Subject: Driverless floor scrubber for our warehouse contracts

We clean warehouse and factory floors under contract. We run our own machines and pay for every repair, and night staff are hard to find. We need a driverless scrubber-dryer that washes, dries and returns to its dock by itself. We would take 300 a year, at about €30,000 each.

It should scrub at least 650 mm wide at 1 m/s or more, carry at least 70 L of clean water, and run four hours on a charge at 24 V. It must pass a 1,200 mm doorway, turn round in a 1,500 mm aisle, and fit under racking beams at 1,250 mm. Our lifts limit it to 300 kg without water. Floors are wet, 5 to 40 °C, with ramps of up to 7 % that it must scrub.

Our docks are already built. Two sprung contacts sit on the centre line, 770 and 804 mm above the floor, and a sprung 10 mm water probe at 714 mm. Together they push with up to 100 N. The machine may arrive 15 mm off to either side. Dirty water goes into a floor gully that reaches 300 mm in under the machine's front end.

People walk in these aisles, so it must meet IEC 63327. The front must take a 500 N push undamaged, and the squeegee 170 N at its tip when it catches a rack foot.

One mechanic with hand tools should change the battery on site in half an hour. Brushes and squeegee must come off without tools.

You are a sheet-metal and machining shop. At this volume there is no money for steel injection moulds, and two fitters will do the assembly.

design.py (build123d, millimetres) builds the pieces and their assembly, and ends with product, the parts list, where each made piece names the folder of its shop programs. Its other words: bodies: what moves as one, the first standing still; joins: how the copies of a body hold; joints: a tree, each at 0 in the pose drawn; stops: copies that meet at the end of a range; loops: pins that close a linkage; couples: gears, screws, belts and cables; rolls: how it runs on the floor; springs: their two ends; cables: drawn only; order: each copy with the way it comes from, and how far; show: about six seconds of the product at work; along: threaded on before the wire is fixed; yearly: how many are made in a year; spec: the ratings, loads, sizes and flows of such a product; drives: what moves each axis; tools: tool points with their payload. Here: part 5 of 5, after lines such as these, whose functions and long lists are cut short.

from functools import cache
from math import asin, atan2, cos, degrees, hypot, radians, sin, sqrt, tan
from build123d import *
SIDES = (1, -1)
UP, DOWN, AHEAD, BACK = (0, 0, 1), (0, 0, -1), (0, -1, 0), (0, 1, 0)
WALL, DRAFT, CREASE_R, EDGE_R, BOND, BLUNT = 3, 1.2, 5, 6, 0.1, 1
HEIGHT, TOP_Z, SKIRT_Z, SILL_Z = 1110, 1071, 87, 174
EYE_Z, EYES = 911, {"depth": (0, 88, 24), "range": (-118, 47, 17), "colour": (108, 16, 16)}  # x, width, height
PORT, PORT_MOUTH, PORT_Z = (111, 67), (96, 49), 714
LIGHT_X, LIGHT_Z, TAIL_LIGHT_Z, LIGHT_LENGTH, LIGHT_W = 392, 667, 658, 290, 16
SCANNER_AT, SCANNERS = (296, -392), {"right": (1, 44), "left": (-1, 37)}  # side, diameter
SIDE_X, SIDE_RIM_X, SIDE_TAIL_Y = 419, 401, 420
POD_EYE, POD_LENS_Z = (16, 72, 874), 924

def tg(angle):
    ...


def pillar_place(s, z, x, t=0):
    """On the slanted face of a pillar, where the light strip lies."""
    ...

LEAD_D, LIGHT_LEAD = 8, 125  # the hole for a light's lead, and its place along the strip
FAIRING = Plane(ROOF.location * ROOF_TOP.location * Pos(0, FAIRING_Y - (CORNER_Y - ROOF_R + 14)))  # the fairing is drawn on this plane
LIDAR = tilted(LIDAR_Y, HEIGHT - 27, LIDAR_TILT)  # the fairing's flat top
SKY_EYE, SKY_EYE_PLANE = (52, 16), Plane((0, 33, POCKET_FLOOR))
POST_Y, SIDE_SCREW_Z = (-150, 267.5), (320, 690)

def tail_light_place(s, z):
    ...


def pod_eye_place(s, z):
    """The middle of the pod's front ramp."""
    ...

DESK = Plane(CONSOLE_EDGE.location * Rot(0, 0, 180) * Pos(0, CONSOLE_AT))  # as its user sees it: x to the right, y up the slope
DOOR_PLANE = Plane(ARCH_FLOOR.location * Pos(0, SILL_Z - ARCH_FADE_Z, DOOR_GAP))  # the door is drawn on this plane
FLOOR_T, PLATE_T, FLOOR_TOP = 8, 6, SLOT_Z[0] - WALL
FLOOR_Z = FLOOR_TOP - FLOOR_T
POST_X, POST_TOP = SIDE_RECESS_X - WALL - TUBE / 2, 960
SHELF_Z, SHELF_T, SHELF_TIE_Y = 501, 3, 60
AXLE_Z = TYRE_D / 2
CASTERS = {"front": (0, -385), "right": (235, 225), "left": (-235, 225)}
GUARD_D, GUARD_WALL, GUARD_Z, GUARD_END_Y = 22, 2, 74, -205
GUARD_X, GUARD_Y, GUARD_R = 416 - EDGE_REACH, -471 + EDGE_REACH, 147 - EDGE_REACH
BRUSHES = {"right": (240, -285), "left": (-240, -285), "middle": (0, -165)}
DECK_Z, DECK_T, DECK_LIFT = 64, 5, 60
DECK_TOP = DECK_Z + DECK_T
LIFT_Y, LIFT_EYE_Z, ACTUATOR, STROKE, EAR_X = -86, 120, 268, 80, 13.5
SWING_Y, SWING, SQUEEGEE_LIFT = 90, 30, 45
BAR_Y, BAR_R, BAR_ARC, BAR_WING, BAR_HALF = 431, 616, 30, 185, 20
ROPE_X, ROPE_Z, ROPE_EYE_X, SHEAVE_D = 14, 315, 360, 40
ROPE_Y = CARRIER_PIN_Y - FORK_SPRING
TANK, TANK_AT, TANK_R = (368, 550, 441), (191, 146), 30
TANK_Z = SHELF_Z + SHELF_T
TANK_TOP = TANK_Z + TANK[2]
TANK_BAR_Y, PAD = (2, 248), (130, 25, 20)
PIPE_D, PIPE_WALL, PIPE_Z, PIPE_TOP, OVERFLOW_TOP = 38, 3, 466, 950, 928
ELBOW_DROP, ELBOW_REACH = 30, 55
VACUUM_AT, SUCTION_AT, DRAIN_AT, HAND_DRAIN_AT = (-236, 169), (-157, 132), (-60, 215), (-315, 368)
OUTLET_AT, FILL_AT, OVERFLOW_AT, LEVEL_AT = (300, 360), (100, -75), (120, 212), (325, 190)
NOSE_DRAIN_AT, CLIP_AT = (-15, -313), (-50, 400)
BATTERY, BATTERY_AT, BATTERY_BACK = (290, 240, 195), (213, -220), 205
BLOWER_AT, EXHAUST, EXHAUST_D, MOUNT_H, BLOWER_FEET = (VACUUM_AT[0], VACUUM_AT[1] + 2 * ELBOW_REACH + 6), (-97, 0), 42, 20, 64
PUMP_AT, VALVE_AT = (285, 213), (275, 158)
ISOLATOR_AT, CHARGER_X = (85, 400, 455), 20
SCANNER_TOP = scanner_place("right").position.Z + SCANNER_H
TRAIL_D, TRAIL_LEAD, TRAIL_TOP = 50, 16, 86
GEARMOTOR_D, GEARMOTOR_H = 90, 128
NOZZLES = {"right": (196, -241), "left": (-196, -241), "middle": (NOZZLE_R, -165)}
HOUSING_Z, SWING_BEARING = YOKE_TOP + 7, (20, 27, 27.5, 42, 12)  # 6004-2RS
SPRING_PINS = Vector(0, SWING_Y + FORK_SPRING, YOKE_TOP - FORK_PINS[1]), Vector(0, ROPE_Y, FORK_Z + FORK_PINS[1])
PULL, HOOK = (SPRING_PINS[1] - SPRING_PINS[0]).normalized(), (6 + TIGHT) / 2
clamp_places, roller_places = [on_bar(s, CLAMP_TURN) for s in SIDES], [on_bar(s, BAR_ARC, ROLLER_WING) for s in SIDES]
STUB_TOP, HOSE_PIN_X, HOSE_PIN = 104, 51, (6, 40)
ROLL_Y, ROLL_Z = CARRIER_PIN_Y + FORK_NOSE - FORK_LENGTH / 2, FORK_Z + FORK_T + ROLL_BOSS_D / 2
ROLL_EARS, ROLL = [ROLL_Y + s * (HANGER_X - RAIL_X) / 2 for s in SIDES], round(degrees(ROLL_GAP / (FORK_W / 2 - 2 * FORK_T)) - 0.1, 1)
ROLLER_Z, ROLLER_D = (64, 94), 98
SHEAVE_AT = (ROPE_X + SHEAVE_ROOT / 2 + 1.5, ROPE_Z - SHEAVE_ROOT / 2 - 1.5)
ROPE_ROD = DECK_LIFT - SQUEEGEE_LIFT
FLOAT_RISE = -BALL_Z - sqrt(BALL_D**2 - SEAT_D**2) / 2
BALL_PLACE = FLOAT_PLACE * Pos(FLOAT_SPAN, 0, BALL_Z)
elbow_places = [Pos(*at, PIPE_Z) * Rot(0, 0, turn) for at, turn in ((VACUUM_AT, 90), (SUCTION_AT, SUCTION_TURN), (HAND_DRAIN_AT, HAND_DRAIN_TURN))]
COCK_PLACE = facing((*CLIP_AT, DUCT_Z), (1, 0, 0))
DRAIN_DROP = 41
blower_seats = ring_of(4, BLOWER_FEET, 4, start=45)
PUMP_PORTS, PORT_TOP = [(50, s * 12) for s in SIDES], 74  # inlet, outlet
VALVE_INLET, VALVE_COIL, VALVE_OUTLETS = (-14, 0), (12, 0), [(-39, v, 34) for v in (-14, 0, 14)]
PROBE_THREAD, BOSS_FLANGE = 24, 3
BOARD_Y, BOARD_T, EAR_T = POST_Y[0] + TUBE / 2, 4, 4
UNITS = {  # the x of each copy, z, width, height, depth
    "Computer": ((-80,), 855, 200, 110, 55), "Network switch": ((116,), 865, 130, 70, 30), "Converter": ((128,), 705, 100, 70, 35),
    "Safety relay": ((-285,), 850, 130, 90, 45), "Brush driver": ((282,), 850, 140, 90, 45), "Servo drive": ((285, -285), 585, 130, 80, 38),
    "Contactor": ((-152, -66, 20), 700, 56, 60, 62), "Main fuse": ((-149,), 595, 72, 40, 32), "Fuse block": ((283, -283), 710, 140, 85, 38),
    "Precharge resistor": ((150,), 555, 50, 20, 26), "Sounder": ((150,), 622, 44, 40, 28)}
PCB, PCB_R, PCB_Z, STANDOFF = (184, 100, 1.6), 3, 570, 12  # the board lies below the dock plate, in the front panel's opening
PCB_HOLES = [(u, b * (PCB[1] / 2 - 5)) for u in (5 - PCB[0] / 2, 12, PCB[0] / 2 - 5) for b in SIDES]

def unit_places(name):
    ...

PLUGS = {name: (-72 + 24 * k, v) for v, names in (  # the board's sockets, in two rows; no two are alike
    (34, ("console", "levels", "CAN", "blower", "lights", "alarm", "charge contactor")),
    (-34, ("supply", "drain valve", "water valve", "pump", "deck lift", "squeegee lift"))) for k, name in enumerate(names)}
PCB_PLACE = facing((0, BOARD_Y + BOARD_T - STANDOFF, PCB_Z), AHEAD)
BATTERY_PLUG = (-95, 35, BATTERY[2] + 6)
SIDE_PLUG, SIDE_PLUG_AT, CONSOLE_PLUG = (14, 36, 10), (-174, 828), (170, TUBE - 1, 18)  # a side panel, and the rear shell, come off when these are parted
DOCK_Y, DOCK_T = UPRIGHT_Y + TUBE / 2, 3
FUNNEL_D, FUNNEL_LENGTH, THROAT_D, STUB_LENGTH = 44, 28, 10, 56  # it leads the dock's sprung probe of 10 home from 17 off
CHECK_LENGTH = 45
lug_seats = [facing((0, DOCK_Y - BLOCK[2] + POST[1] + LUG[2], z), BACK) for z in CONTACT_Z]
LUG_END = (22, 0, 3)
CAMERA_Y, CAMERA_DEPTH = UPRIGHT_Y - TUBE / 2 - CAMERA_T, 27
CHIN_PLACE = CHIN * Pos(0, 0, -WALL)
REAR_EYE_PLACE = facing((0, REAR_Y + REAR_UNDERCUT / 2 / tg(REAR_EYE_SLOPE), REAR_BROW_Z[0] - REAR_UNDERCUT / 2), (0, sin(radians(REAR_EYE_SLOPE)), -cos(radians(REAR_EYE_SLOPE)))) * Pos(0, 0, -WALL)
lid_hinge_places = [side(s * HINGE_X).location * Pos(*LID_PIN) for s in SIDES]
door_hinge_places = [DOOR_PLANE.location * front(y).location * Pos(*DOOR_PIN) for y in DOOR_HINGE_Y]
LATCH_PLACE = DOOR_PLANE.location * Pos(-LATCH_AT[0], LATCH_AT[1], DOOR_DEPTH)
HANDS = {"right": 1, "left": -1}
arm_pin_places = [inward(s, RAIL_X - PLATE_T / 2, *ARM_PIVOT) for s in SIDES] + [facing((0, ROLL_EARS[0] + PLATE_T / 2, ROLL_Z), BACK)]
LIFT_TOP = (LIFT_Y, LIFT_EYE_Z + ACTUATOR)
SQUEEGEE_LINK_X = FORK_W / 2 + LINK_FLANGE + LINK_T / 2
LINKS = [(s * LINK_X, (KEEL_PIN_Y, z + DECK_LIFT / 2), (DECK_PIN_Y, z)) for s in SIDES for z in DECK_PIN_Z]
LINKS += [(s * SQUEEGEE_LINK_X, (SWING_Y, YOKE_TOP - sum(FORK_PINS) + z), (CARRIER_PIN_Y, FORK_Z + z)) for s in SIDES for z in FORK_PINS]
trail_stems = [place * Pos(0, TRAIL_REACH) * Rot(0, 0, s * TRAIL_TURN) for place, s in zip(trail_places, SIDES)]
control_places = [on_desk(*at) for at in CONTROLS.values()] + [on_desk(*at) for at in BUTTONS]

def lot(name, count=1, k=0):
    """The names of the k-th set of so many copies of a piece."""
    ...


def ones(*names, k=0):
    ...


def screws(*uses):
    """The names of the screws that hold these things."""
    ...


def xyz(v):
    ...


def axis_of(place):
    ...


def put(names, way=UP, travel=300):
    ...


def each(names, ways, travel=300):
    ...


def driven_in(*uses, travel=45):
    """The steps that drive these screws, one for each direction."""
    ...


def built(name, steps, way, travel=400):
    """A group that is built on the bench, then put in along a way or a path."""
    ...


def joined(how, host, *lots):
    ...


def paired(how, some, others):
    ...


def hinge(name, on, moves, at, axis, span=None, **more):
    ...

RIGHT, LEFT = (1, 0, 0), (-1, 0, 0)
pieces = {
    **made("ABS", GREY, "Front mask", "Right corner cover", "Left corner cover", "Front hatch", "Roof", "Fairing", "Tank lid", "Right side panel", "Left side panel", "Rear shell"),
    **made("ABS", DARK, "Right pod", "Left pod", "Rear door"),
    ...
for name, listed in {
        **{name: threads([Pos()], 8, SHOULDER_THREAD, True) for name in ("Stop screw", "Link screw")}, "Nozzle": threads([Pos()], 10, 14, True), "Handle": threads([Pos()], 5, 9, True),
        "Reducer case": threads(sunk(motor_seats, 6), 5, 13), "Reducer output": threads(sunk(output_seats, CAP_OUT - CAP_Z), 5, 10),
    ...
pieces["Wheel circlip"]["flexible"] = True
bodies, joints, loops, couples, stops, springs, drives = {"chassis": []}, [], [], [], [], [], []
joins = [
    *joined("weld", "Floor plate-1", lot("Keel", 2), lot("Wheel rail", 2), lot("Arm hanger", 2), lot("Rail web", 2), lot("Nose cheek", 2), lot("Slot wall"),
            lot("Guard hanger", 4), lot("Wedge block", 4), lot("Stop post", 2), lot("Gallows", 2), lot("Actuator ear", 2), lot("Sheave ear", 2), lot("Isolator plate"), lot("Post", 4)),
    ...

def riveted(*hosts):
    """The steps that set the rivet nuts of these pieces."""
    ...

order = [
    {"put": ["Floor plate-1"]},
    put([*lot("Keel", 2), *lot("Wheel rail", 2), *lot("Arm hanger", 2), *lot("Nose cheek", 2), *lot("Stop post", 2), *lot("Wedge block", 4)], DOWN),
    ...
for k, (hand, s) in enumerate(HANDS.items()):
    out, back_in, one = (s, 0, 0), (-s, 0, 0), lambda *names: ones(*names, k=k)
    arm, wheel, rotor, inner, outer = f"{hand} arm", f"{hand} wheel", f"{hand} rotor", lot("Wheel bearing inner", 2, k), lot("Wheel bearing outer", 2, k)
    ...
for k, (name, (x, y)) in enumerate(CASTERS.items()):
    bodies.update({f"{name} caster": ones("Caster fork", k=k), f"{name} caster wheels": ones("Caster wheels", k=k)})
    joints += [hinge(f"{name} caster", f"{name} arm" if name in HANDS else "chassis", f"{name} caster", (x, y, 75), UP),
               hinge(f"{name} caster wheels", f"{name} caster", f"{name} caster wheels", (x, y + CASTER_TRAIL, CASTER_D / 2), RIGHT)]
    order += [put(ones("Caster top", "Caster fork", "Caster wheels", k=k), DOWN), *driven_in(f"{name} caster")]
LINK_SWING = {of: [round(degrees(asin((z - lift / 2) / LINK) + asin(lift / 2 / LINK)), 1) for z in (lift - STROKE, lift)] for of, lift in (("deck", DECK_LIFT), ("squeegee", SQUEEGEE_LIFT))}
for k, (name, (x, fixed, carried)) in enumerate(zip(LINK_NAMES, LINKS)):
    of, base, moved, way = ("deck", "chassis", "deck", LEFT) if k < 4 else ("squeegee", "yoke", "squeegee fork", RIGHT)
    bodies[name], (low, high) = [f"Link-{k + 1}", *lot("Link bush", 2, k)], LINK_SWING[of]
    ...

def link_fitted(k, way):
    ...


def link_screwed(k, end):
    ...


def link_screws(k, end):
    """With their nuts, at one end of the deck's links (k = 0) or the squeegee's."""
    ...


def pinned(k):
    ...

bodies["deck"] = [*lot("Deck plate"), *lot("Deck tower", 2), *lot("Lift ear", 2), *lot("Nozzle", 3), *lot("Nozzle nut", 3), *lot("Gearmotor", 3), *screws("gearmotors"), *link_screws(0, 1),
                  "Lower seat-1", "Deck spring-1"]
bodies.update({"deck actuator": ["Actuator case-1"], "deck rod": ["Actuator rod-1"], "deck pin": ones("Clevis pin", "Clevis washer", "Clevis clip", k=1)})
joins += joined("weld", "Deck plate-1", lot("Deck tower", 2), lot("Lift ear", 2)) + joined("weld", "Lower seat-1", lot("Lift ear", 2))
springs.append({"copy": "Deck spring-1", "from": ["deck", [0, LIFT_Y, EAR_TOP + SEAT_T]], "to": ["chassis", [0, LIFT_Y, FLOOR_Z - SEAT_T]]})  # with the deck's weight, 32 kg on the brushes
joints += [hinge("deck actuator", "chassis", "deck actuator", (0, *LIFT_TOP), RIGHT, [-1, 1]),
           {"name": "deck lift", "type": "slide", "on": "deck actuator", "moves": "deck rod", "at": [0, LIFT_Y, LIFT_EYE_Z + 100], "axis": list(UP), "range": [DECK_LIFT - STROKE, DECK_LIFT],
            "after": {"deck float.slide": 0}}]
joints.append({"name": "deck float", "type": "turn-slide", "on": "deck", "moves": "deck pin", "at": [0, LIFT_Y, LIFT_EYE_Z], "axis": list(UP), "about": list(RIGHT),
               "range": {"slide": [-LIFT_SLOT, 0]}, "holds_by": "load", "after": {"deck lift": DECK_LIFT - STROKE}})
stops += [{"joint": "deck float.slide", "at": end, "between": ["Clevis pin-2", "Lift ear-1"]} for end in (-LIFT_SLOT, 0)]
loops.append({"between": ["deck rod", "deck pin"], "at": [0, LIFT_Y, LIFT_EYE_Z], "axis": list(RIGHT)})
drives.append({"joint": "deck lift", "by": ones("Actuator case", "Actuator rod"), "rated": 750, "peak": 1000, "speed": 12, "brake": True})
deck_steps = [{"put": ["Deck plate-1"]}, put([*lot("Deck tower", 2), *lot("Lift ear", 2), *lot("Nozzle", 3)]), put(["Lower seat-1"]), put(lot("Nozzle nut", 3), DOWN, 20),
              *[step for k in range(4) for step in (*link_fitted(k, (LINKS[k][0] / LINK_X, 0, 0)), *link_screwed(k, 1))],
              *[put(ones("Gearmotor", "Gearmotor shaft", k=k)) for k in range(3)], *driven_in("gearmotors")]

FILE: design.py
for k, (name, at) in enumerate(BRUSHES.items()):
    hub, brush = f"Brush hub-{k + 1}", f"{name} brush"
    bodies[brush] = [hub, *ones("Gearmotor shaft", "Hub washer", "Brush", "Brush keeper", k=k), *lot("Magnet", 3, k), *lot("Drive pin", 3, k), *screws(f"{name} hub")]
    joins += [*joined("glue", hub, lot("Magnet", 3, k)), *joined("press", hub, lot("Drive pin", 3, k)), *joined("magnet", f"Brush keeper-{k + 1}", lot("Magnet", 3, k))]
    joints.append(hinge(brush, "deck", brush, (*at, DECK_Z), UP))
    drives.append({"joint": brush, "by": ones("Gearmotor", "Gearmotor shaft", k=k), "rated": 6.5, "peak": 16, "speed": 1200})
    deck_steps += [*built(f"{name} hub", [{"put": [hub]}, put([*lot("Magnet", 3, k), *lot("Drive pin", 3, k)], DOWN, 30)], DOWN, 60), put(ones("Hub washer", k=k), DOWN, 30), *driven_in(f"{name} hub")]
order += [put(ones("Actuator case", "Actuator rod"), DOWN, 400), *pinned(0), put(["Upper seat-1"], DOWN), *driven_in("upper seat"), put(["Deck spring-1"], DOWN),
          *built("deck", deck_steps, DOWN), *[step for k in range(4) for step in link_screwed(k, 0)], *pinned(1),
          *[put(ones("Brush", "Brush keeper", k=k), DOWN, 60) for k in range(3)]]

# ---- squeegee
bodies["yoke"] = [*ones("Swing spindle", "Swing spacer", "Swing washer", "Link fork", "Stop tail", "Spring pin", "Squeegee spring"), *lot("Swing bearing inner", 2), *link_screws(1, 0), *screws("swing spindle")]
bodies["squeegee fork"] = [*ones("Link fork", "Spring pin", k=1), "Roll boss-1", *lot("Arm bush", 2, 2), *link_screws(1, 1)]
bodies["squeegee"] = [*ones("Carrier", "Bar top", "Rear lip", "Front lip", "Suction stub", "Rear blade", "Front blade", "Rear band", "Front band"), *ones("Arm pin", "Arm clip", k=2),
                      *[copy for name in ("Roll ear", "Hose pin", "Bar end", "End seal", "End band", "Trail arm", "Trail stem", "Roller sleeve", "Knob nut") for copy in lot(name, 2)],
                      *lot("Lock nut", 4), *lot("Knob", 4), *screws("blades", "end seals", "trail arms", "clamps", "rollers")]
bodies.update({"squeegee rod": ["Actuator rod-2"], "sheave": ["Sheave-1"]})
joins += [*joined("weld", "Link fork-1", ones("Swing spindle", "Stop tail")), ["Roll boss-1", "Link fork-2", "weld"], *paired("press", lot("Spring pin", 2), lot("Link fork", 2)),
          *joined("press", "Roll boss-1", lot("Arm bush", 2, 2)), *joined("weld", "Carrier-1", lot("Roll ear", 2)), *joined("press", "Carrier-1", lot("Hose pin", 2)), *joined("press", "Keeper pin-1", lot("Sheave ear", 2)),
          *joined("press", "Swing housing-1", lot("Swing bearing outer", 2)), *joined("weld", "Bar top-1", ones("Rear lip", "Front lip", "Suction stub"), lot("Bar end", 2))]
joints += [hinge("squeegee swing", "chassis", "yoke", (0, SWING_Y, HOUSING_Z), UP, [-SWING, SWING], holds_by="load"),
           {"name": "squeegee lift", "type": "slide", "on": "chassis", "moves": "squeegee rod", "at": [ROPE_EYE_X - 180, ROPE_Y, ROPE_Z], "axis": list(RIGHT), "range": [SQUEEGEE_LIFT - STROKE, SQUEEGEE_LIFT]},
           hinge("squeegee roll", "squeegee fork", "squeegee", (0, ROLL_Y, ROLL_Z), BACK, [-ROLL, ROLL], holds_by="load", after={"squeegee lift": SQUEEGEE_LIFT}),
           hinge("sheave", "chassis", "sheave", (SHEAVE_AT[0], ROPE_Y, SHEAVE_AT[1]), BACK)]
stops += [{"joint": "squeegee swing", "at": end * SWING, "between": ["Stop tail-1", f"Stop post-{k + 1}"]} for k, end in enumerate(SIDES)]
stops += [{"joint": "squeegee roll", "at": end * ROLL, "between": ["Carrier-1", "Link fork-2"]} for end in SIDES]
# The rope is drawn just taut. On a floor, the rod's last 35 slacken it, so that the squeegee floats and swings (23 at full swing).
couples.append({"follows": "squeegee level", "drive": "squeegee lift", "ratio": -LINK_SWING["squeegee"][1] / SQUEEGEE_LIFT, "cable": True})
springs.append({"copy": "Squeegee spring-1", "from": ["yoke", xyz(SPRING_PINS[0] + PULL * HOOK)], "to": ["squeegee fork", xyz(SPRING_PINS[1] - PULL * HOOK)]})
drives.append({"joint": "squeegee lift", "by": ones("Actuator case", "Actuator rod", k=1), "rated": 750, "peak": 1000, "speed": 12, "brake": True})
for k, hand in enumerate(HANDS):
    stem, roller = trail_stems[k].position, roller_places[k].position
    bodies.update({f"{hand} trail fork": ones("Trail fork", k=k), f"{hand} trail wheel": ones("Trail wheel", k=k), f"{hand} tip roller": ones("Tip roller", k=k)})
    joints += [hinge(f"{hand} trail fork", "squeegee", f"{hand} trail fork", stem + (0, 0, 60), UP), hinge(f"{hand} tip roller", "squeegee", f"{hand} tip roller", roller + (0, 0, ROLLER_Z[0]), UP),
               hinge(f"{hand} trail wheel", f"{hand} trail fork", f"{hand} trail wheel", stem + (0, TRAIL_LEAD, TRAIL_D / 2), RIGHT)]
order += [
    *built("swing", [{"put": ["Swing housing-1"]}, put(ones("Swing bearing inner", "Swing bearing outer"), DOWN), put(["Swing spacer-1"]),
                     put(ones("Swing bearing inner", "Swing bearing outer", k=1)),
                     *built("yoke", [{"put": ["Link fork-1"]}, put(["Swing spindle-1"]), put(["Stop tail-1"], DOWN), put(["Spring pin-1"], RIGHT)], DOWN), put(["Swing washer-1"]), *driven_in("swing spindle")], DOWN), *driven_in("swing housing"),
    *[step for k in range(4, 8) for step in (*link_fitted(k, (LINKS[k][0] / SQUEEGEE_LINK_X, 0, 0)), *link_screwed(k, 0))],
    *built("fork", [{"put": ["Link fork-2"]}, put(["Roll boss-1"], BACK), *each(lot("Arm bush", 2, 2), (BACK, AHEAD)), put(["Spring pin-2"], RIGHT)], DOWN),
    *[step for k in range(4, 8) for step in link_screwed(k, 1)], {"put": ["Squeegee spring-1"], "path": [[0, 0, -22], [0, -35, 0], [0, 0, -300]]},
    *built("carrier", [{"put": ["Carrier-1"]}, put([*lot("Roll ear", 2), *lot("Hose pin", 2)])], DOWN), put(["Arm pin-3"], BACK), put(["Arm clip-3"], arm_pin_places[2].y_axis.direction, 20),
    *built("squeegee", [
        {"put": ["Bar top-1"]}, put(ones("Rear lip", "Front lip"), DOWN), put(lot("Bar end", 2), DOWN), put(["Suction stub-1"]), *driven_in("clamps", "rollers", travel=90),
        put(ones("Rear blade", "Front blade"), DOWN), put(ones("Rear band", "Front band"), DOWN), *driven_in("blades"),
        put(lot("End seal", 2), DOWN), put(lot("End band", 2), DOWN), *driven_in("end seals"), put(lot("Trail arm", 2)), *driven_in("trail arms"),
        *[step for k, hand in enumerate(HANDS) for step in built(f"{hand} trail caster", [{"put": ones("Trail stem", "Trail fork", "Trail wheel", k=k)}, put(ones("Lock nut", k=k))], DOWN)],
        put([*lot("Lock nut", 2, 1), *lot("Roller sleeve", 2)]), put(lot("Tip roller", 2)), put(lot("Knob", 2, 1)), put(lot("Knob nut", 2))], BACK),
    put(lot("Knob", 2), UP, 40), {"put": ["Sheave-1"], "path": [[0, 0, 60], [0, 300, 0]]}, *pinned(3), put(["Keeper pin-1"], BACK),
    *built("rope actuator", [{"put": ones("Actuator case", "Actuator rod", k=1)}, put(["Saddle-1"], LEFT)], [[0, 0, 100], [0, -120, 0], [0, 0, 600]]), *pinned(2), *driven_in("saddle", travel=150)]

# ---- battery, water and air
bodies["float"] = ["Float ball-1"]
joints.append({"name": "float", "type": "slide", "on": "chassis", "moves": "float", "at": xyz(BALL_PLACE.position), "axis": list(UP), "range": [0, round(FLOAT_RISE, 2)], "holds_by": "load"})
stops += [{"joint": "float", "at": end, "between": ones("Float ball", "Float valve")} for end in joints[-1]["range"]]
joins += [*joined("weld", "Recovery tank-1", lot("Standpipe", 2), lot("Drain stub", 2), ["Probe boss-2", "Recovery neck-1"]),
          *joined("weld", "Clean tank-1", ones("Outlet barb", "Fill elbow", "Probe boss", "Overflow pipe", "Clean neck")),
          ["Float valve-1", "Standpipe-1", "clamp"], ["Basket-1", "Standpipe-2", "rests"], ["Clean tank-1", "Shelf-1", "rests"],
          *paired("clamp", lot("Duct elbow", 3), [*lot("Standpipe", 2), "Drain stub-2"]),
          *paired("clamp", ones("Drain valve", "Strainer", "Check valve", "Cock clip"), ones("Drain stub", "Outlet barb", "Fill stub", "Drain cock")),
          *joined("clamp", "Blower cuff-1", ones("Blower", "Duct elbow")), ["Console plug-1", "Tank bar-2", "glue"],
          *joined("press", "Electrics plate-1", lot("Standoff", len(PCB_HOLES))), *[join for k in (0, 1) for join in joined("glue", f"Tank bar-{k + 1}", lot("Tank pad", 2, k))]]
order += [
    *[{"put": [f"Battery-{k + 1}"], "path": [[0, BATTERY_BACK, 0], [s * 400, 0, 0]]} for k, s in enumerate(SIDES)], *driven_in("battery", travel=200),
    put(ones("Pump", "Water valve"), UP, 100), put(lot("Rubber mount", len(blower_seats)), UP, 100), *driven_in("pump"), put(ones("Isolator", "Charger socket"), BACK), *driven_in("isolator"),
    *built("electrics", [{"put": ["Electrics plate-1"]}, put(lot("Standoff", len(PCB_HOLES)), BACK), put([*[copy for name in UNITS for copy in lot(name, len(unit_places(name)))], "Controller board-1"], AHEAD),
                         *driven_in("units", "board")], [[0, 90, 0], [0, 0, 600]]), *driven_in("electrics plate"),
    {"put": ["Blower-1"], "path": [[0, 0, 17], [0, 300, 0]]}, *driven_in("blower", travel=250), put(["Blower cuff-1"], AHEAD, 50), {"put": ["Duct elbow-1"], "path": [[0, -30, 0], [0, 0, 600]]},
    *built("shelf", [{"put": ["Shelf-1"]}, put(["Cock clip-1"], DOWN), *driven_in("cock clip", travel=100), put(["Drain cock-1"], RIGHT, 60)], [[0, 10, 0], [0, 0, 600]]), *driven_in("shelf"),
    *built("clean tank", [{"put": ["Clean tank-1"]}, put(ones("Outlet barb", "Overflow pipe"), DOWN, 450), put(ones("Fill elbow", "Probe boss", "Clean neck")), put(["Level sensor-1"], UP, 450)], UP, 600),
    *built("recovery tank", [{"put": ["Recovery tank-1"]}, put([*lot("Standpipe", 2), *lot("Drain stub", 2)], DOWN, 500), put(["Recovery neck-1", "Probe boss-2"]),
                             put(ones("Float valve", "Float ball")), put(["Basket-1"]), put(["Level sensor-2"], UP, 450)], UP, 600),
    {"put": ["Strainer-1"], "path": [[0, 0, -25], [200, 0, 0]]}, {"put": ["Duct elbow-2"], "path": [[0, 0, -25], [0, -100, 0], [-300, 0, 0]]},
    {"put": ["Duct elbow-3"], "path": [[0, 0, -25], [0, 200, 0]]}, {"put": ["Drain valve-1"], "path": [[0, 0, -82], [0, 300, 0]]},
    put(ones("Vented cap", "Relief cap")), put(["Check valve-1"], BACK, 40),
    put(lot("Tank pad", 4)), put(lot("Tank bar", 2)), *driven_in("tank bars"), put(["Console plug-1"])]

# ---- dock face, sensors and covers
MASK_FITTINGS = [*ones("Depth window", "Range window", "Colour window", "Floor camera"), *lot("Front light", 2), *lot("Wedge block", 4, 1)]
LID_HINGE, DOOR_HINGE = lid_hinge_places[0], door_hinge_places[0]
bodies.update({"lid": ["Tank lid-1", "Cover rib-2", *lot("Lid hinge leaf", 2), *lot("Lid foot", 2)], "door": ["Rear door-1", "Latch case-1", *lot("Door hinge leaf", 2)], "latch": ["Latch cam-1", "Latch tongue-1"],
               "hand wheel": ones("Encoder shaft", "Hand wheel", "Wheel nut", "Handle")})
joins += [*joined("glue", "Front mask-1", MASK_FITTINGS), *joined("glue", "Rear shell-1", ["Floor camera-2", "Console plate-1"], lot("Door hinge", 2)), ["Screen-1", "Console plate-1", "glue"],
          *joined("glue", "Rear door-1", lot("Door hinge leaf", 2), lot("Latch case")),
          *joined("glue", "Roof-1", ones("Fairing", "Cover rib"), lot("Roof foot", 2), lot("Lid hinge", 2)), ["Sky camera-1", "Fairing-1", "glue"], *joined("glue", "Tank lid-1", lot("Lid hinge leaf", 2), lot("Lid foot", 2), ["Cover rib-2"])]
joints += [hinge("lid", "chassis", "lid", LID_HINGE.position, RIGHT, [0, 85], holds_by=ones("Lid hinge", "Lid hinge leaf")),
           hinge("door", "chassis", "door", DOOR_HINGE.position, axis_of(DOOR_HINGE), [0, 100], holds_by=ones("Door hinge", "Door hinge leaf"), after={"latch": 90}),
           hinge("latch", "door", "latch", LATCH_PLACE.position, axis_of(LATCH_PLACE), [0, 90], holds_by=ones("Latch case", "Latch cam")),
           hinge("hand wheel", "chassis", "hand wheel", control_places[0].position, DESK.z_dir, holds_by=ones("Wheel encoder", "Encoder shaft"))]
order += [
    *built("contacts", [{"put": ["Contact block-1"]}, put(lot("Dock contact", 2), AHEAD), *driven_in("contacts"), put(lot("Contact post", 2), BACK), put(lot("Cable lug", 2), BACK), *driven_in("lugs")], AHEAD),
    put(["Port flap-1"], AHEAD), put(["Port bezel-1"], AHEAD), {"put": ones("Slot lidar", "Slot scanner"), "path": [[0, 0, 45], [0, -200, 0]]}, *driven_in("scanners"),
    *driven_in("contact block", "port"),
    *built("cameras", [{"put": ["Camera plate-1"]}, put([f"{which.capitalize()} camera-1" for which in EYES], AHEAD), *driven_in("cameras")], AHEAD), *driven_in("camera plate"),
    *built("mast", [{"put": ["Mast-1"]}, put(["Lidar-1"], LIDAR.z_dir), *driven_in("lidar")], UP), *driven_in("mast", travel=200),
    put(ones("Right corner cover", "Left corner cover", "Front hatch"), AHEAD), *driven_in("corner covers", "hatch"),
    *built("mask", [{"put": ["Front mask-1"]}, put(MASK_FITTINGS[:3] + lot("Front light", 2), AHEAD), put(["Floor camera-1"], BACK), put(lot("Wedge block", 4, 1))], AHEAD),
    *driven_in("mask", "mask rim"),
    put(["Front panel-1"], AHEAD), *driven_in("panel"),
    *built("rear", [
        {"put": ["Rear shell-1"]}, put(["Floor camera-2"], AHEAD),
        *built("console", [{"put": ["Console plate-1"]}, put(["Screen-1"], -DESK.z_dir), put(ones("Wheel encoder", "Encoder shaft"), -DESK.z_dir),
                           put([*ones("Large panel nut", "Drive knob", "Stop button", "Key switch", "Toggle"), *lot("Button", 2)], DESK.z_dir),
                           put([*lot("Small panel nut", 4), *lot("Large panel nut", 3)[1:]], -DESK.z_dir), put(["Hand wheel-1"], DESK.z_dir), put(ones("Wheel nut", "Handle"), DESK.z_dir)], DESK.z_dir),
        *[put(ones("Door hinge", "Door hinge leaf", k=k), DOOR_PLANE.z_dir) for k in (0, 1)], put(["Rear door-1"], DOOR_PLANE.z_dir), put(ones("Latch case", "Latch cam"), DOOR_PLANE.z_dir),
        put(["Latch tongue-1"], -DOOR_PLANE.z_dir)], BACK),
    *driven_in("rear shell"),
    *built("roof", [{"put": ["Roof-1"]}, *built("fairing", [{"put": ["Fairing-1"]}, put(["Sky camera-1"], -FAIRING.z_dir)], FAIRING.z_dir), put([*lot("Roof foot", 2), "Cover rib-1"], DOWN),
                    *riveted("Roof foot"), *[put(ones("Lid hinge", "Lid hinge leaf", k=k), BACK) for k in (0, 1)], put(["Tank lid-1"]), put([*lot("Lid foot", 2), "Cover rib-2"], DOWN)], LIDAR.z_dir), *driven_in("roof", "roof feet")]
for k, (hand, s) in enumerate(HANDS.items()):
    panel, pod = ones(f"{hand.capitalize()} side panel", f"{hand.capitalize()} pod")
    joins += [[pod, panel, "glue"], [f"Side camera-{k + 1}", pod, "glue"], *joined("glue", panel, ones("Tail light", "Side plug", k=k))]
    order += built(f"{hand} side", [{"put": [pod]}, put(ones("Side camera", k=k), -pod_eye_place(s, 0).z_axis.direction), put([panel], (-s, 0, 0)),
                                     put(ones("Tail light", k=k), (s, 0, 0)), put(ones("Side plug", k=k), (-s, 0, 0))], (s, 0, 0))
order += driven_in("side panels")


# ---- hoses and wiring
def cable(d, corners, finish="black rubber", end=None):
    """Straight runs between corners, which are rounded; end is a moving body, and the point and direction that the cable has on it."""
    corners = [Vector(c) for c in corners]
    ways = [(b - a).normalized() for a, b in zip(corners, corners[1:])]
    through = [["chassis", xyz(corners[0]), xyz(ways[0])]]
    for corner, a, b in zip(corners[1:], ways, ways[1:]):
        run = BEND * d * tg(a.get_angle(b) / 2)
        through += [["chassis", xyz(corner - a * run), xyz(a)], ["chassis", xyz(corner + b * run), xyz(b)]] if run > 0.1 else []
    through.append(["chassis", xyz(corners[-1]), xyz(ways[-1])])
    return {"d": d, "finish": finish, "through": through + [[end[0], *map(xyz, end[1:])]] if end else through}


def wire(d, lane, source, load, finish="black rubber", end=None):
    """Both ends come forward to a lane before the electrics plate, and meet in it: first across, then up or down."""
    ends = [[Vector(c) for c in (points(d) if callable(points) else points)] for points in (source, load)]
    a, b = (Vector(points[-1].X, BOARD_Y - lane, points[-1].Z) for points in ends)
    knee = [(b.X, a.Y, a.Z)] if min(abs(a.X - b.X), abs(a.Z - b.Z)) > 2 * BEND * d + 1 else []
    return cable(d, [*ends[0], a, *knee, b, *ends[1][::-1]], finish, end)


def socket(name, u, k=0):
    at = (unit_places(name)[k] * Pos(u, -UNITS[name][3] / 2 - 6, 18)).position
    return lambda d: [at, at - (0, 0, BEND * d + 1)]


def plug(name, u=0, v=0):
    return [(PCB_PLACE * Pos(PLUGS[name][0] + u, PLUGS[name][1] + v, PCB[2])).position]


def pack(s, u):
    """From the inner socket of a battery."""
    at = Vector(s * (BATTERY_AT[0] + BATTERY_PLUG[0]) + u, BATTERY_AT[1] + BATTERY_PLUG[1], FLOOR_TOP + BATTERY_PLUG[2])
    return lambda d: [at, at + (0, 0, BEND * d + 8)]


def tail(place, depth, run=0):
    """From the back of a fitting."""
    return [(place * Pos(0, 0, -depth - d)).position for d in ((0, run) if run else (0,))]


def between_packs(x, z, *run):
    """From a load behind the batteries: across, and up to its place in the gap between them. Both batteries stay free to slide out."""
    _, y, low = run[-1]
    return [*run, (x, y, low), *[(x, y, z)] * (low != z)]


def under_floor(x, y, z, last_tie):
    """From where it hangs free to the deck, back to a hole in the floor plate."""
    return [(x, last_tie, z), (x, y, z)]


def on_console_plug(x, way):
    return (x, TANK_BAR_Y[1] + way * CONSOLE_PLUG[1] / 2, LOOM_Z)


def from_console(x):
    """From the strip of plugs, between the necks of the tanks, and down behind the mask's rim."""
    return [on_console_plug(x, -1), *[(x, POST_Y[0] - 28, z) for z in (LOOM_Z, TANK_TOP)]]


def from_scanner(s, u):
    x, y = s * SCANNER_AT[0] + u, SCANNER_AT[1] + 23
    return [(x, y, SCANNER_TOP - 17), (x, y + 18, SCANNER_TOP - 17), (x, y + 18, SHELF_Z + 10)]


def from_side_plug(s, v):
    return [(s * x, SIDE_PLUG_AT[0], SIDE_PLUG_AT[1] + v) for x in (SIDE_X - WALL - SIDE_PLUG[2], POST_X - 24)]


def spigot(k):
    """The mouth of a duct elbow, and the way that it looks."""
    return (elbow_places[k] * Pos(ELBOW_REACH, 0, -ELBOW_DROP)).position, elbow_places[k].x_axis.direction


BEND, LOOM_Z, ROW_Z, RED, WATER = 3.5, 995, (464, 452, 437, 422), "#b3201a plastic", "#9db8c9 plastic"
SWITCHED, STEADY, CHARGE, FIRST, SECOND = 0, 1, 0, 1, 2  # the fuse blocks, and the contactors
DRAIN_Z, STUD_Y, FILL_Y, SIDE_LEAD_X = PIPE_Z - DRAIN_DROP, ISOLATOR_AT[1] - 24, -240, SIDE_X - 8.5
pump_in, pump_out = [(PUMP_AT[0] + u, PUMP_AT[1] + v) for u, v in PUMP_PORTS]
valve_in, PORT_END = (VALVE_AT[0] + VALVE_INLET[0], VALVE_AT[1] + VALVE_INLET[1]), FLOOR_TOP + PORT_TOP
valve_outlets = [(VALVE_AT[0] + u, VALVE_AT[1] + v, FLOOR_TOP + z) for u, v, z in VALVE_OUTLETS]
lug_ends = [[(seat * Pos(LUG_END) * Pos(run, 0)).position for run in (0, 22)] for seat in lug_seats]

# Rails and drivers
# 24 V battery: two packs of 25.6 V 120 Ah, an 80 A fuse each, isolator, left fuse block; 25 mm2, 97 A with everything at its rating. Each lead from a fuse block has its own fuse.
#   One pole of the key switch enables the packs: with the key out they feed nothing, but still take charge. They report charge and warmth by CAN.
# Charge: dock contacts, left contactor, a 50 A way of the left block; 40 A, 10 mm2. The board measures the dock's voltage, and closes that contactor once docked;
#   board and coil then draw on the dock, so a flat battery is charged too. The hand charger's socket has another 50 A way.
# 24 V switched: two contactors in series, one on each channel of the safety relay, which reads their mirror contacts; the resistor across the second charges the drivers first.
#   The stop button's two contacts, the safety edge, the field of either slot scanner and the board's watchdog each trip that relay. The right fuse block feeds
#   each servo drive (21 A, 60 A peak, 2 x 4 mm2): motor, 0.35 A brake and 5 V encoder, a cable each; the brakes close when this rail drops;
#   the brush driver (19 A, 45 A peak, 2 x 4 mm2): three gear motors, 6.3 A each; the blower (21 A, 2 x 4 mm2), whose speed the board sets.
#   The servo drives' ramps are set to 0.5 m/s2.
# 24 V steady: the left block feeds safety relay, converter and controller board (8 A). The board drives both actuators (2.1 A each, bridges), pump (1.3 A), water valve,
#   drain valve, lights, sounder and charge contactor (MOSFETs), feeds and reads both level probes, and reads hand wheel and switches.
#   The leads of both actuators and the pump pass through the safety relay, so a stop halts them too. CAN runs from the board by computer and drivers to the packs.
# 12 V: converter, 12 A, for the computer, which feeds the screen, and the network switch, which feeds the three scanners. 5 V: the computer's USB ports, for all cameras.
# The leads are laced into looms and tied to the frame; each hose has a clip at both ends, and the rope a swaged eye. Ties, clips, eyes and the leads' own plugs aren't drawn
cables = [
    {"d": 3, "finish": "stainless steel", "through": [
        ["squeegee rod", [ROPE_EYE_X - ACTUATOR + ROPE_ROD - 9, ROPE_Y, ROPE_Z], list(LEFT)], ["chassis", [SHEAVE_AT[0], ROPE_Y, ROPE_Z], list(LEFT)],
        ["chassis", [ROPE_X, ROPE_Y, SHEAVE_AT[1]], list(DOWN)], ["squeegee fork", xyz(SPRING_PINS[1] + (ROPE_X, 0, 3)), list(DOWN)]]},
    # two stretch hoses: one sucks from the squeegee, and one, which pulls out to 650, drains the recovery tank by hand
    {"d": 44, "finish": "black rubber", "through": [["chassis", *map(xyz, spigot(1))], ["squeegee", [0, BAR_Y, STUB_TOP], list(DOWN)]]},
    {"d": 44, "finish": "black rubber", "through": [["chassis", *map(xyz, spigot(2))], ["chassis", xyz((COCK_PLACE * Pos(0, 0, -45)).position), list(RIGHT)]]},
    # the motor valve's drain ends open under the nose, over the dock's gully, and the overflow under the floor plate
    cable(31, [(DRAIN_AT[0], DRAIN_AT[1] - 50, DRAIN_Z), (DRAIN_AT[0], DRAIN_AT[1] - 70, DRAIN_Z), (*NOSE_DRAIN_AT, DRAIN_Z), (*NOSE_DRAIN_AT, 140)]),
    cable(31, [(*OVERFLOW_AT, PIPE_Z), (*OVERFLOW_AT, FLOOR_Z - 28)], WATER),
    # fill; clean water from the strainer to the three nozzles
    cable(20, [(0, DOCK_Y + STUB_LENGTH + CHECK_LENGTH, PORT_Z), (0, FILL_Y, PORT_Z), (FILL_AT[0], FILL_Y, TANK_TOP + 16), (FILL_AT[0], FILL_AT[1] - 36, TANK_TOP + 16)], WATER),
    cable(10, [(OUTLET_AT[0], OUTLET_AT[1] - 41, TANK_Z - 80), (OUTLET_AT[0], OUTLET_AT[1] - 80, TANK_Z - 80), (*pump_in, TANK_Z - 80), (*pump_in, PORT_END)], WATER),
    cable(10, [(*pump_out, PORT_END), (*pump_out, PORT_END + 40), (*valve_in, PORT_END + 40), (*valve_in, PORT_END)], WATER),
    *[cable(10, [at, *[(*corner, at[2]) for corner in run], *under_floor(*run[-1], 235, 0)[::-1]], WATER, ("deck", (*NOZZLES[name], DECK_TOP + 24), DOWN))
      for at, (name, run) in zip(valve_outlets, (("right", [(192, 144)]), ("middle", [(100, 158)]), ("left", [(-120, 172), (-192, 144)])))],
    # supply
    wire(9, 112, pack(-1, 26), socket("Main fuse", -21), RED), wire(9, 112, pack(1, -26), socket("Main fuse", -5), RED),
    wire(9, 124, pack(-1, 10), socket("Fuse block", -56, SWITCHED)), wire(9, 112, pack(1, -10), socket("Fuse block", -40, SWITCHED)),
    *[wire(9, lane, source, [(ISOLATOR_AT[0] + u, y, ROW_Z[0]) for y in (STUD_Y, STUD_Y - 50)] + [(x, 200, ROW_Z[0])], RED)
      for lane, source, u, x in ((94, socket("Main fuse", 19), -9, 38), (150, socket("Fuse block", 40, STEADY), 9, 50))],

    wire(9, 82, socket("Fuse block", 56, STEADY), socket("Contactor", -15, FIRST), RED), wire(9, 82, socket("Contactor", 14, FIRST), socket("Contactor", -8, SECOND), RED),
    wire(9, 118, socket("Contactor", 15, SECOND), socket("Fuse block", -24, SWITCHED), RED), wire(4, 82, socket("Contactor", 4, SECOND), socket("Precharge resistor", 0)),
    wire(6, 68, socket("Fuse block", -7, STEADY), socket("Fuse block", -9, SWITCHED)),
    wire(6, 158, lug_ends[1], socket("Contactor", 14, CHARGE), RED), wire(6, 60, socket("Fuse block", 8, STEADY), socket("Contactor", -14, CHARGE), RED),
    wire(6, 190, lug_ends[0], socket("Fuse block", 4, SWITCHED)), wire(9, 160, socket("Fuse block", 24, STEADY), [(CHARGER_X + 6, STUD_Y, ROW_Z[0])]),
    *[wire(8, lane, socket("Fuse block", u, SWITCHED), load) for lane, u, load in (
        (184, 56, socket("Servo drive", -48)), (168, 30, socket("Servo drive", 48, 1)), (176, 43, socket("Brush driver", -54)),
        (136, 17, between_packs(10, ROW_Z[1], (BLOWER_AT[0], BLOWER_AT[1] - 50, 345), (BLOWER_AT[0], 170, 345))))],
    *[wire(5, lane, socket("Fuse block", u, STEADY), load) for lane, u, load in ((76, -22, socket("Converter", -34)), (54, -52, socket("Safety relay", -55)), (94, -37, plug("supply")))],
    wire(5, 68, socket("Converter", 0), socket("Computer", 86)), wire(5, 54, socket("Converter", 30), socket("Network switch", 52)),
    # stop circuit
    *[wire(d, lane, socket("Safety relay", u), load) for d, lane, u, load in (
        (4, 64, 55, socket("Contactor", 0, FIRST)), (4, 72, 47, socket("Contactor", -17, SECOND)), (4, 76, 39, from_console(-76)), (3, 64, 31, plug("alarm", -2)),
        (4, 78, -47, [(-GUARD_X - 18, GUARD_END_Y, GUARD_Z), *[(x, GUARD_END_Y + 19, z) for x, z in ((-GUARD_X - 18, GUARD_Z), (-390, GUARD_Z), (-390, 290), (-370, 340), (-370, SHELF_Z))]]),
        (3, 44, -39, from_scanner(-1, -12)), (3, 80, 23, from_scanner(1, 12)))],
    wire(3, 44, plug("alarm", 2), socket("Sounder", 0)), wire(4, 130, plug("charge contactor"), socket("Contactor", 0, CHARGE)), wire(3, 106, pack(-1, -16), from_console(-60)),
    # network and CAN; the lead between the packs also carries their enable
    wire(4, 46, socket("Computer", 76), socket("Network switch", 36)), wire(4, 46, plug("CAN"), socket("Computer", 56)), wire(4, 50, socket("Computer", 66), socket("Brush driver", -38)),
    wire(4, 112, socket("Brush driver", -26), socket("Servo drive", -30)), wire(4, 80, socket("Servo drive", -18), socket("Servo drive", 18, 1)),
    wire(4, 76, socket("Servo drive", 30, 1), pack(-1, -26)), wire(4, 76, pack(-1, -6), pack(1, 10)),
    # motors, brakes and encoders
    *[wire(d, lane, socket("Servo drive", s * u, k), between_packs(gap, ROW_Z[1], (s * x, y, FLOOR_Z - 2), (s * x, y, z)), end=(f"{hand} arm", (s * along, 0, AXLE_Z + r), DOWN))
      for d, u, x, y, z, along, r, sides in (
          (8, 48, 180, 137, 352, 218, 34, ((216, 44), (216, -22))), (4, 28, 172, 145, 336, 193, 29, ((172, 35), (86, -14))), (5, 8, 170, 134, 336, 170, 19.5, ((168, 28), (82, -7))))
      for k, ((hand, s), (lane, gap)) in enumerate(zip(HANDS.items(), sides))],
    *[wire(7, lane, socket("Brush driver", u), between_packs(gap, ROW_Z[1], *under_floor(x, y, 244, -70), (x, y, 352)), end=("deck", Vector(*BRUSHES[name], DECK_TOP + GEARMOTOR_H - 31) + Vector(out) * 52, -Vector(out)))
      for name, lane, u, gap, x, y, out in (("right", 196, 44, 54, 180, 125, BACK), ("left", 184, 4, -32, -180, 125, BACK), ("middle", 88, 24, 1, -100, 156, LEFT))],
    *[lead for name, d, lanes, u, load in (
        ("deck lift", 5, (122, 142), 14, [(42, LIFT_Y, LIFT_TOP[1] - 16), (42, LIFT_Y, ROW_Z[3])]),
        ("squeegee lift", 5, (130, 148), -4, between_packs(61, ROW_Z[1], *[(ROPE_EYE_X - 31, ROPE_Y + 42, z) for z in (ROPE_Z + 20, ROW_Z[1])])),
        ("pump", 4, (118, 152), -22, [(*PUMP_AT, FLOOR_TOP + 68), (*PUMP_AT, ROW_Z[2]), (61, 150, ROW_Z[2])]))
      for lead in (wire(d, lanes[0], plug(name), socket("Safety relay", u)), wire(d, lanes[1], socket("Safety relay", u - 9), load))],
    *[wire(d, lane, plug(name), load) for name, d, lane, load in (
        ("water valve", 4, 44, between_packs(61, ROW_Z[3], *[(VALVE_AT[0] + VALVE_COIL[0], VALVE_AT[1], z) for z in (FLOOR_TOP + 85, ROW_Z[3])])),
        ("blower", 3, 48, between_packs(18, ROW_Z[1], (BLOWER_AT[0] + 12, BLOWER_AT[1] - 48.5, 345), (BLOWER_AT[0] + 12, 182, 345))), ("drain valve", 4, 44, [(-26, DRAIN_AT[1] - 25, ROW_Z[0])]))],
    # sensors and lights
    *[wire(4, lane, socket("Computer", u), load) for lane, u, load in (
        *[(lane, u, [(EYES[which][0], CAMERA_Y, EYE_Z)]) for lane, u, which in ((58, -62, "range"), (94, -10, "depth"), (56, 26, "colour"))],
        (98, -24, tail(CHIN_PLACE, 14, 9)), (60, 14, [*tail(FAIRING.location * SKY_EYE_PLANE.location, WALL + 16, 20), (50, -300, 992)]),
        (102, -48, from_console(-44)), (76, 2, from_console(44)))],
    *[wire(3, lane, socket("Computer", u), from_side_plug(s, 8)) for lane, u, s in ((68, 42, 1), (128, -86, -1))],
    wire(5, 64, socket("Network switch", -40), [LIDAR.from_local_coords(at) for at in ((-28, 0, -24), (-48, 0, -24), (-48, -44, -80))]),
    *[wire(5, lane, socket("Network switch", u), from_scanner(s, 0)) for lane, u, s in ((158, 10, 1), (148, -16, -1))],
    *[wire(3, lane, plug("levels", 2 * s), [(s * LEVEL_AT[0], LEVEL_AT[1], z) for z in (TANK_TOP + BOSS_FLANGE + 18, LOOM_Z)]) for lane, s in ((62, 1), (48, -1))],
    *[wire(3, lane, plug("lights", 2 * s, 2), tail(pillar_place(s, LIGHT_Z + LIGHT_LEAD, LIGHT_X + 4), 0, 30)) for lane, s in ((44, 1), (126, -1))],
    *[wire(3, lane, plug("lights", 2 * s, -2), from_side_plug(s, -8)) for lane, s in ((58, 1), (82, -1))],
    wire(6, 88, plug("console"), from_console(-68)),
    # the leads that stay on the side panels and the rear shell
    *[cable(3, [(s * SIDE_LEAD_X, y, z) for y, z in ((-139.5, POD_EYE[2]), (SIDE_PLUG_AT[0], POD_EYE[2]), (SIDE_PLUG_AT[0], SIDE_PLUG_AT[1] + SIDE_PLUG[1] / 2))]) for s in SIDES],
    *[cable(3, [*tail(tail_light_place(s, TAIL_LIGHT_Z + LIGHT_LEAD), 0, 9), *[(s * SIDE_LEAD_X, y, z) for y, z in (
        (340, TAIL_LIGHT_Z + LIGHT_LEAD), (SIDE_PLUG_AT[0], TAIL_LIGHT_Z + LIGHT_LEAD), (SIDE_PLUG_AT[0], SIDE_PLUG_AT[1] - SIDE_PLUG[1] / 2))]]) for s in SIDES],
    *[cable(d, [at, (at.X, y, at.Z), (x, 285, LOOM_Z), on_console_plug(x, 1)]) for d, (at,), y, x in (
        *[(d, tail(control_places[k], depth), y, x) for d, k, depth, y, x in (
            (4, 2, 40, 304, -76), (3, 1, 14, 318, -68), (4, 3, 25, 326, -60), (3, 4, 22, 334, -52), (3, 6, 20, 318, 56), (3, 0, 26, 318, 64), (3, 5, 20, 304, 72))],
        (4, tail(DESK.location * Pos(0, 50), 30), 304, -30))],
    cable(4, [*tail(REAR_EYE_PLACE, 14, 30), (0, 400, 960), (44, 285, LOOM_Z), on_console_plug(44, 1)])]

product = {
    "name": "Xingweilai floor scrubber", "yearly": 300, "pieces": pieces, "bodies": bodies, "joins": joins, "joints": joints, "stops": stops, "loops": loops,
    "couples": couples, "springs": springs, "drives": drives, "cables": cables, "order": order,
    "rolls": {"along": list(AHEAD), "wheels": [[f"{hand} {wheel}", f"{tyre}-{k + 1}"] for wheel, tyre, hands in (
        ("wheel", "Tyre", HANDS), ("caster wheels", "Caster wheels", CASTERS), ("trail wheel", "Trail wheel", HANDS)) for k, hand in enumerate(hands)]},
    "tools": [{"on": "Shelf-1", "at": [0, TANK_AT[1], 680], "payload_kg": 150}],
    "show": [{"move": {"deck lift": DECK_LIFT, "deck float.slide": 0, "squeegee lift": SQUEEGEE_LIFT}, "seconds": 1}, {"move": {"roll": 300}, "seconds": 1},
             {"move": {"deck lift": 0, "squeegee lift": 0}, "seconds": 1}, {"move": {"deck lift": DECK_LIFT - STROKE, "deck float.slide": DECK_LIFT - STROKE}, "seconds": 0.5},
             {"move": {"roll": 1500, "right brush": 1800, "left brush": -1800, "middle brush": 1800}, "seconds": 3, "steady": True}],
    "spec": {"size": [None, None, HEIGHT], "grams": 270000, "volts": 24, "run_hours": 4, "loads": [
        {"on": "Guard tube-1", "newtons": 500, "way": list(BACK), "at": [0, GUARD_Y, GUARD_Z]}, {"joint": "squeegee swing", "newton_metres": 90}], "flows": [
        {"of": "air", "bar": 0.11, "in": [*SUCTION_AT, PIPE_Z + 5], "out": [*VACUUM_AT, PIPE_Z + 5], "open": {"float": 0}, "shut": {"float": round(FLOAT_RISE, 2)}, "bore": 25},
        {"of": "water", "bar": 0.05, "in": [FILL_AT[0], FILL_AT[1] - 32, TANK_TOP + 16], "out": [OUTLET_AT[0], OUTLET_AT[1] - 38, TANK_Z - 80], "bore": 5}]}}
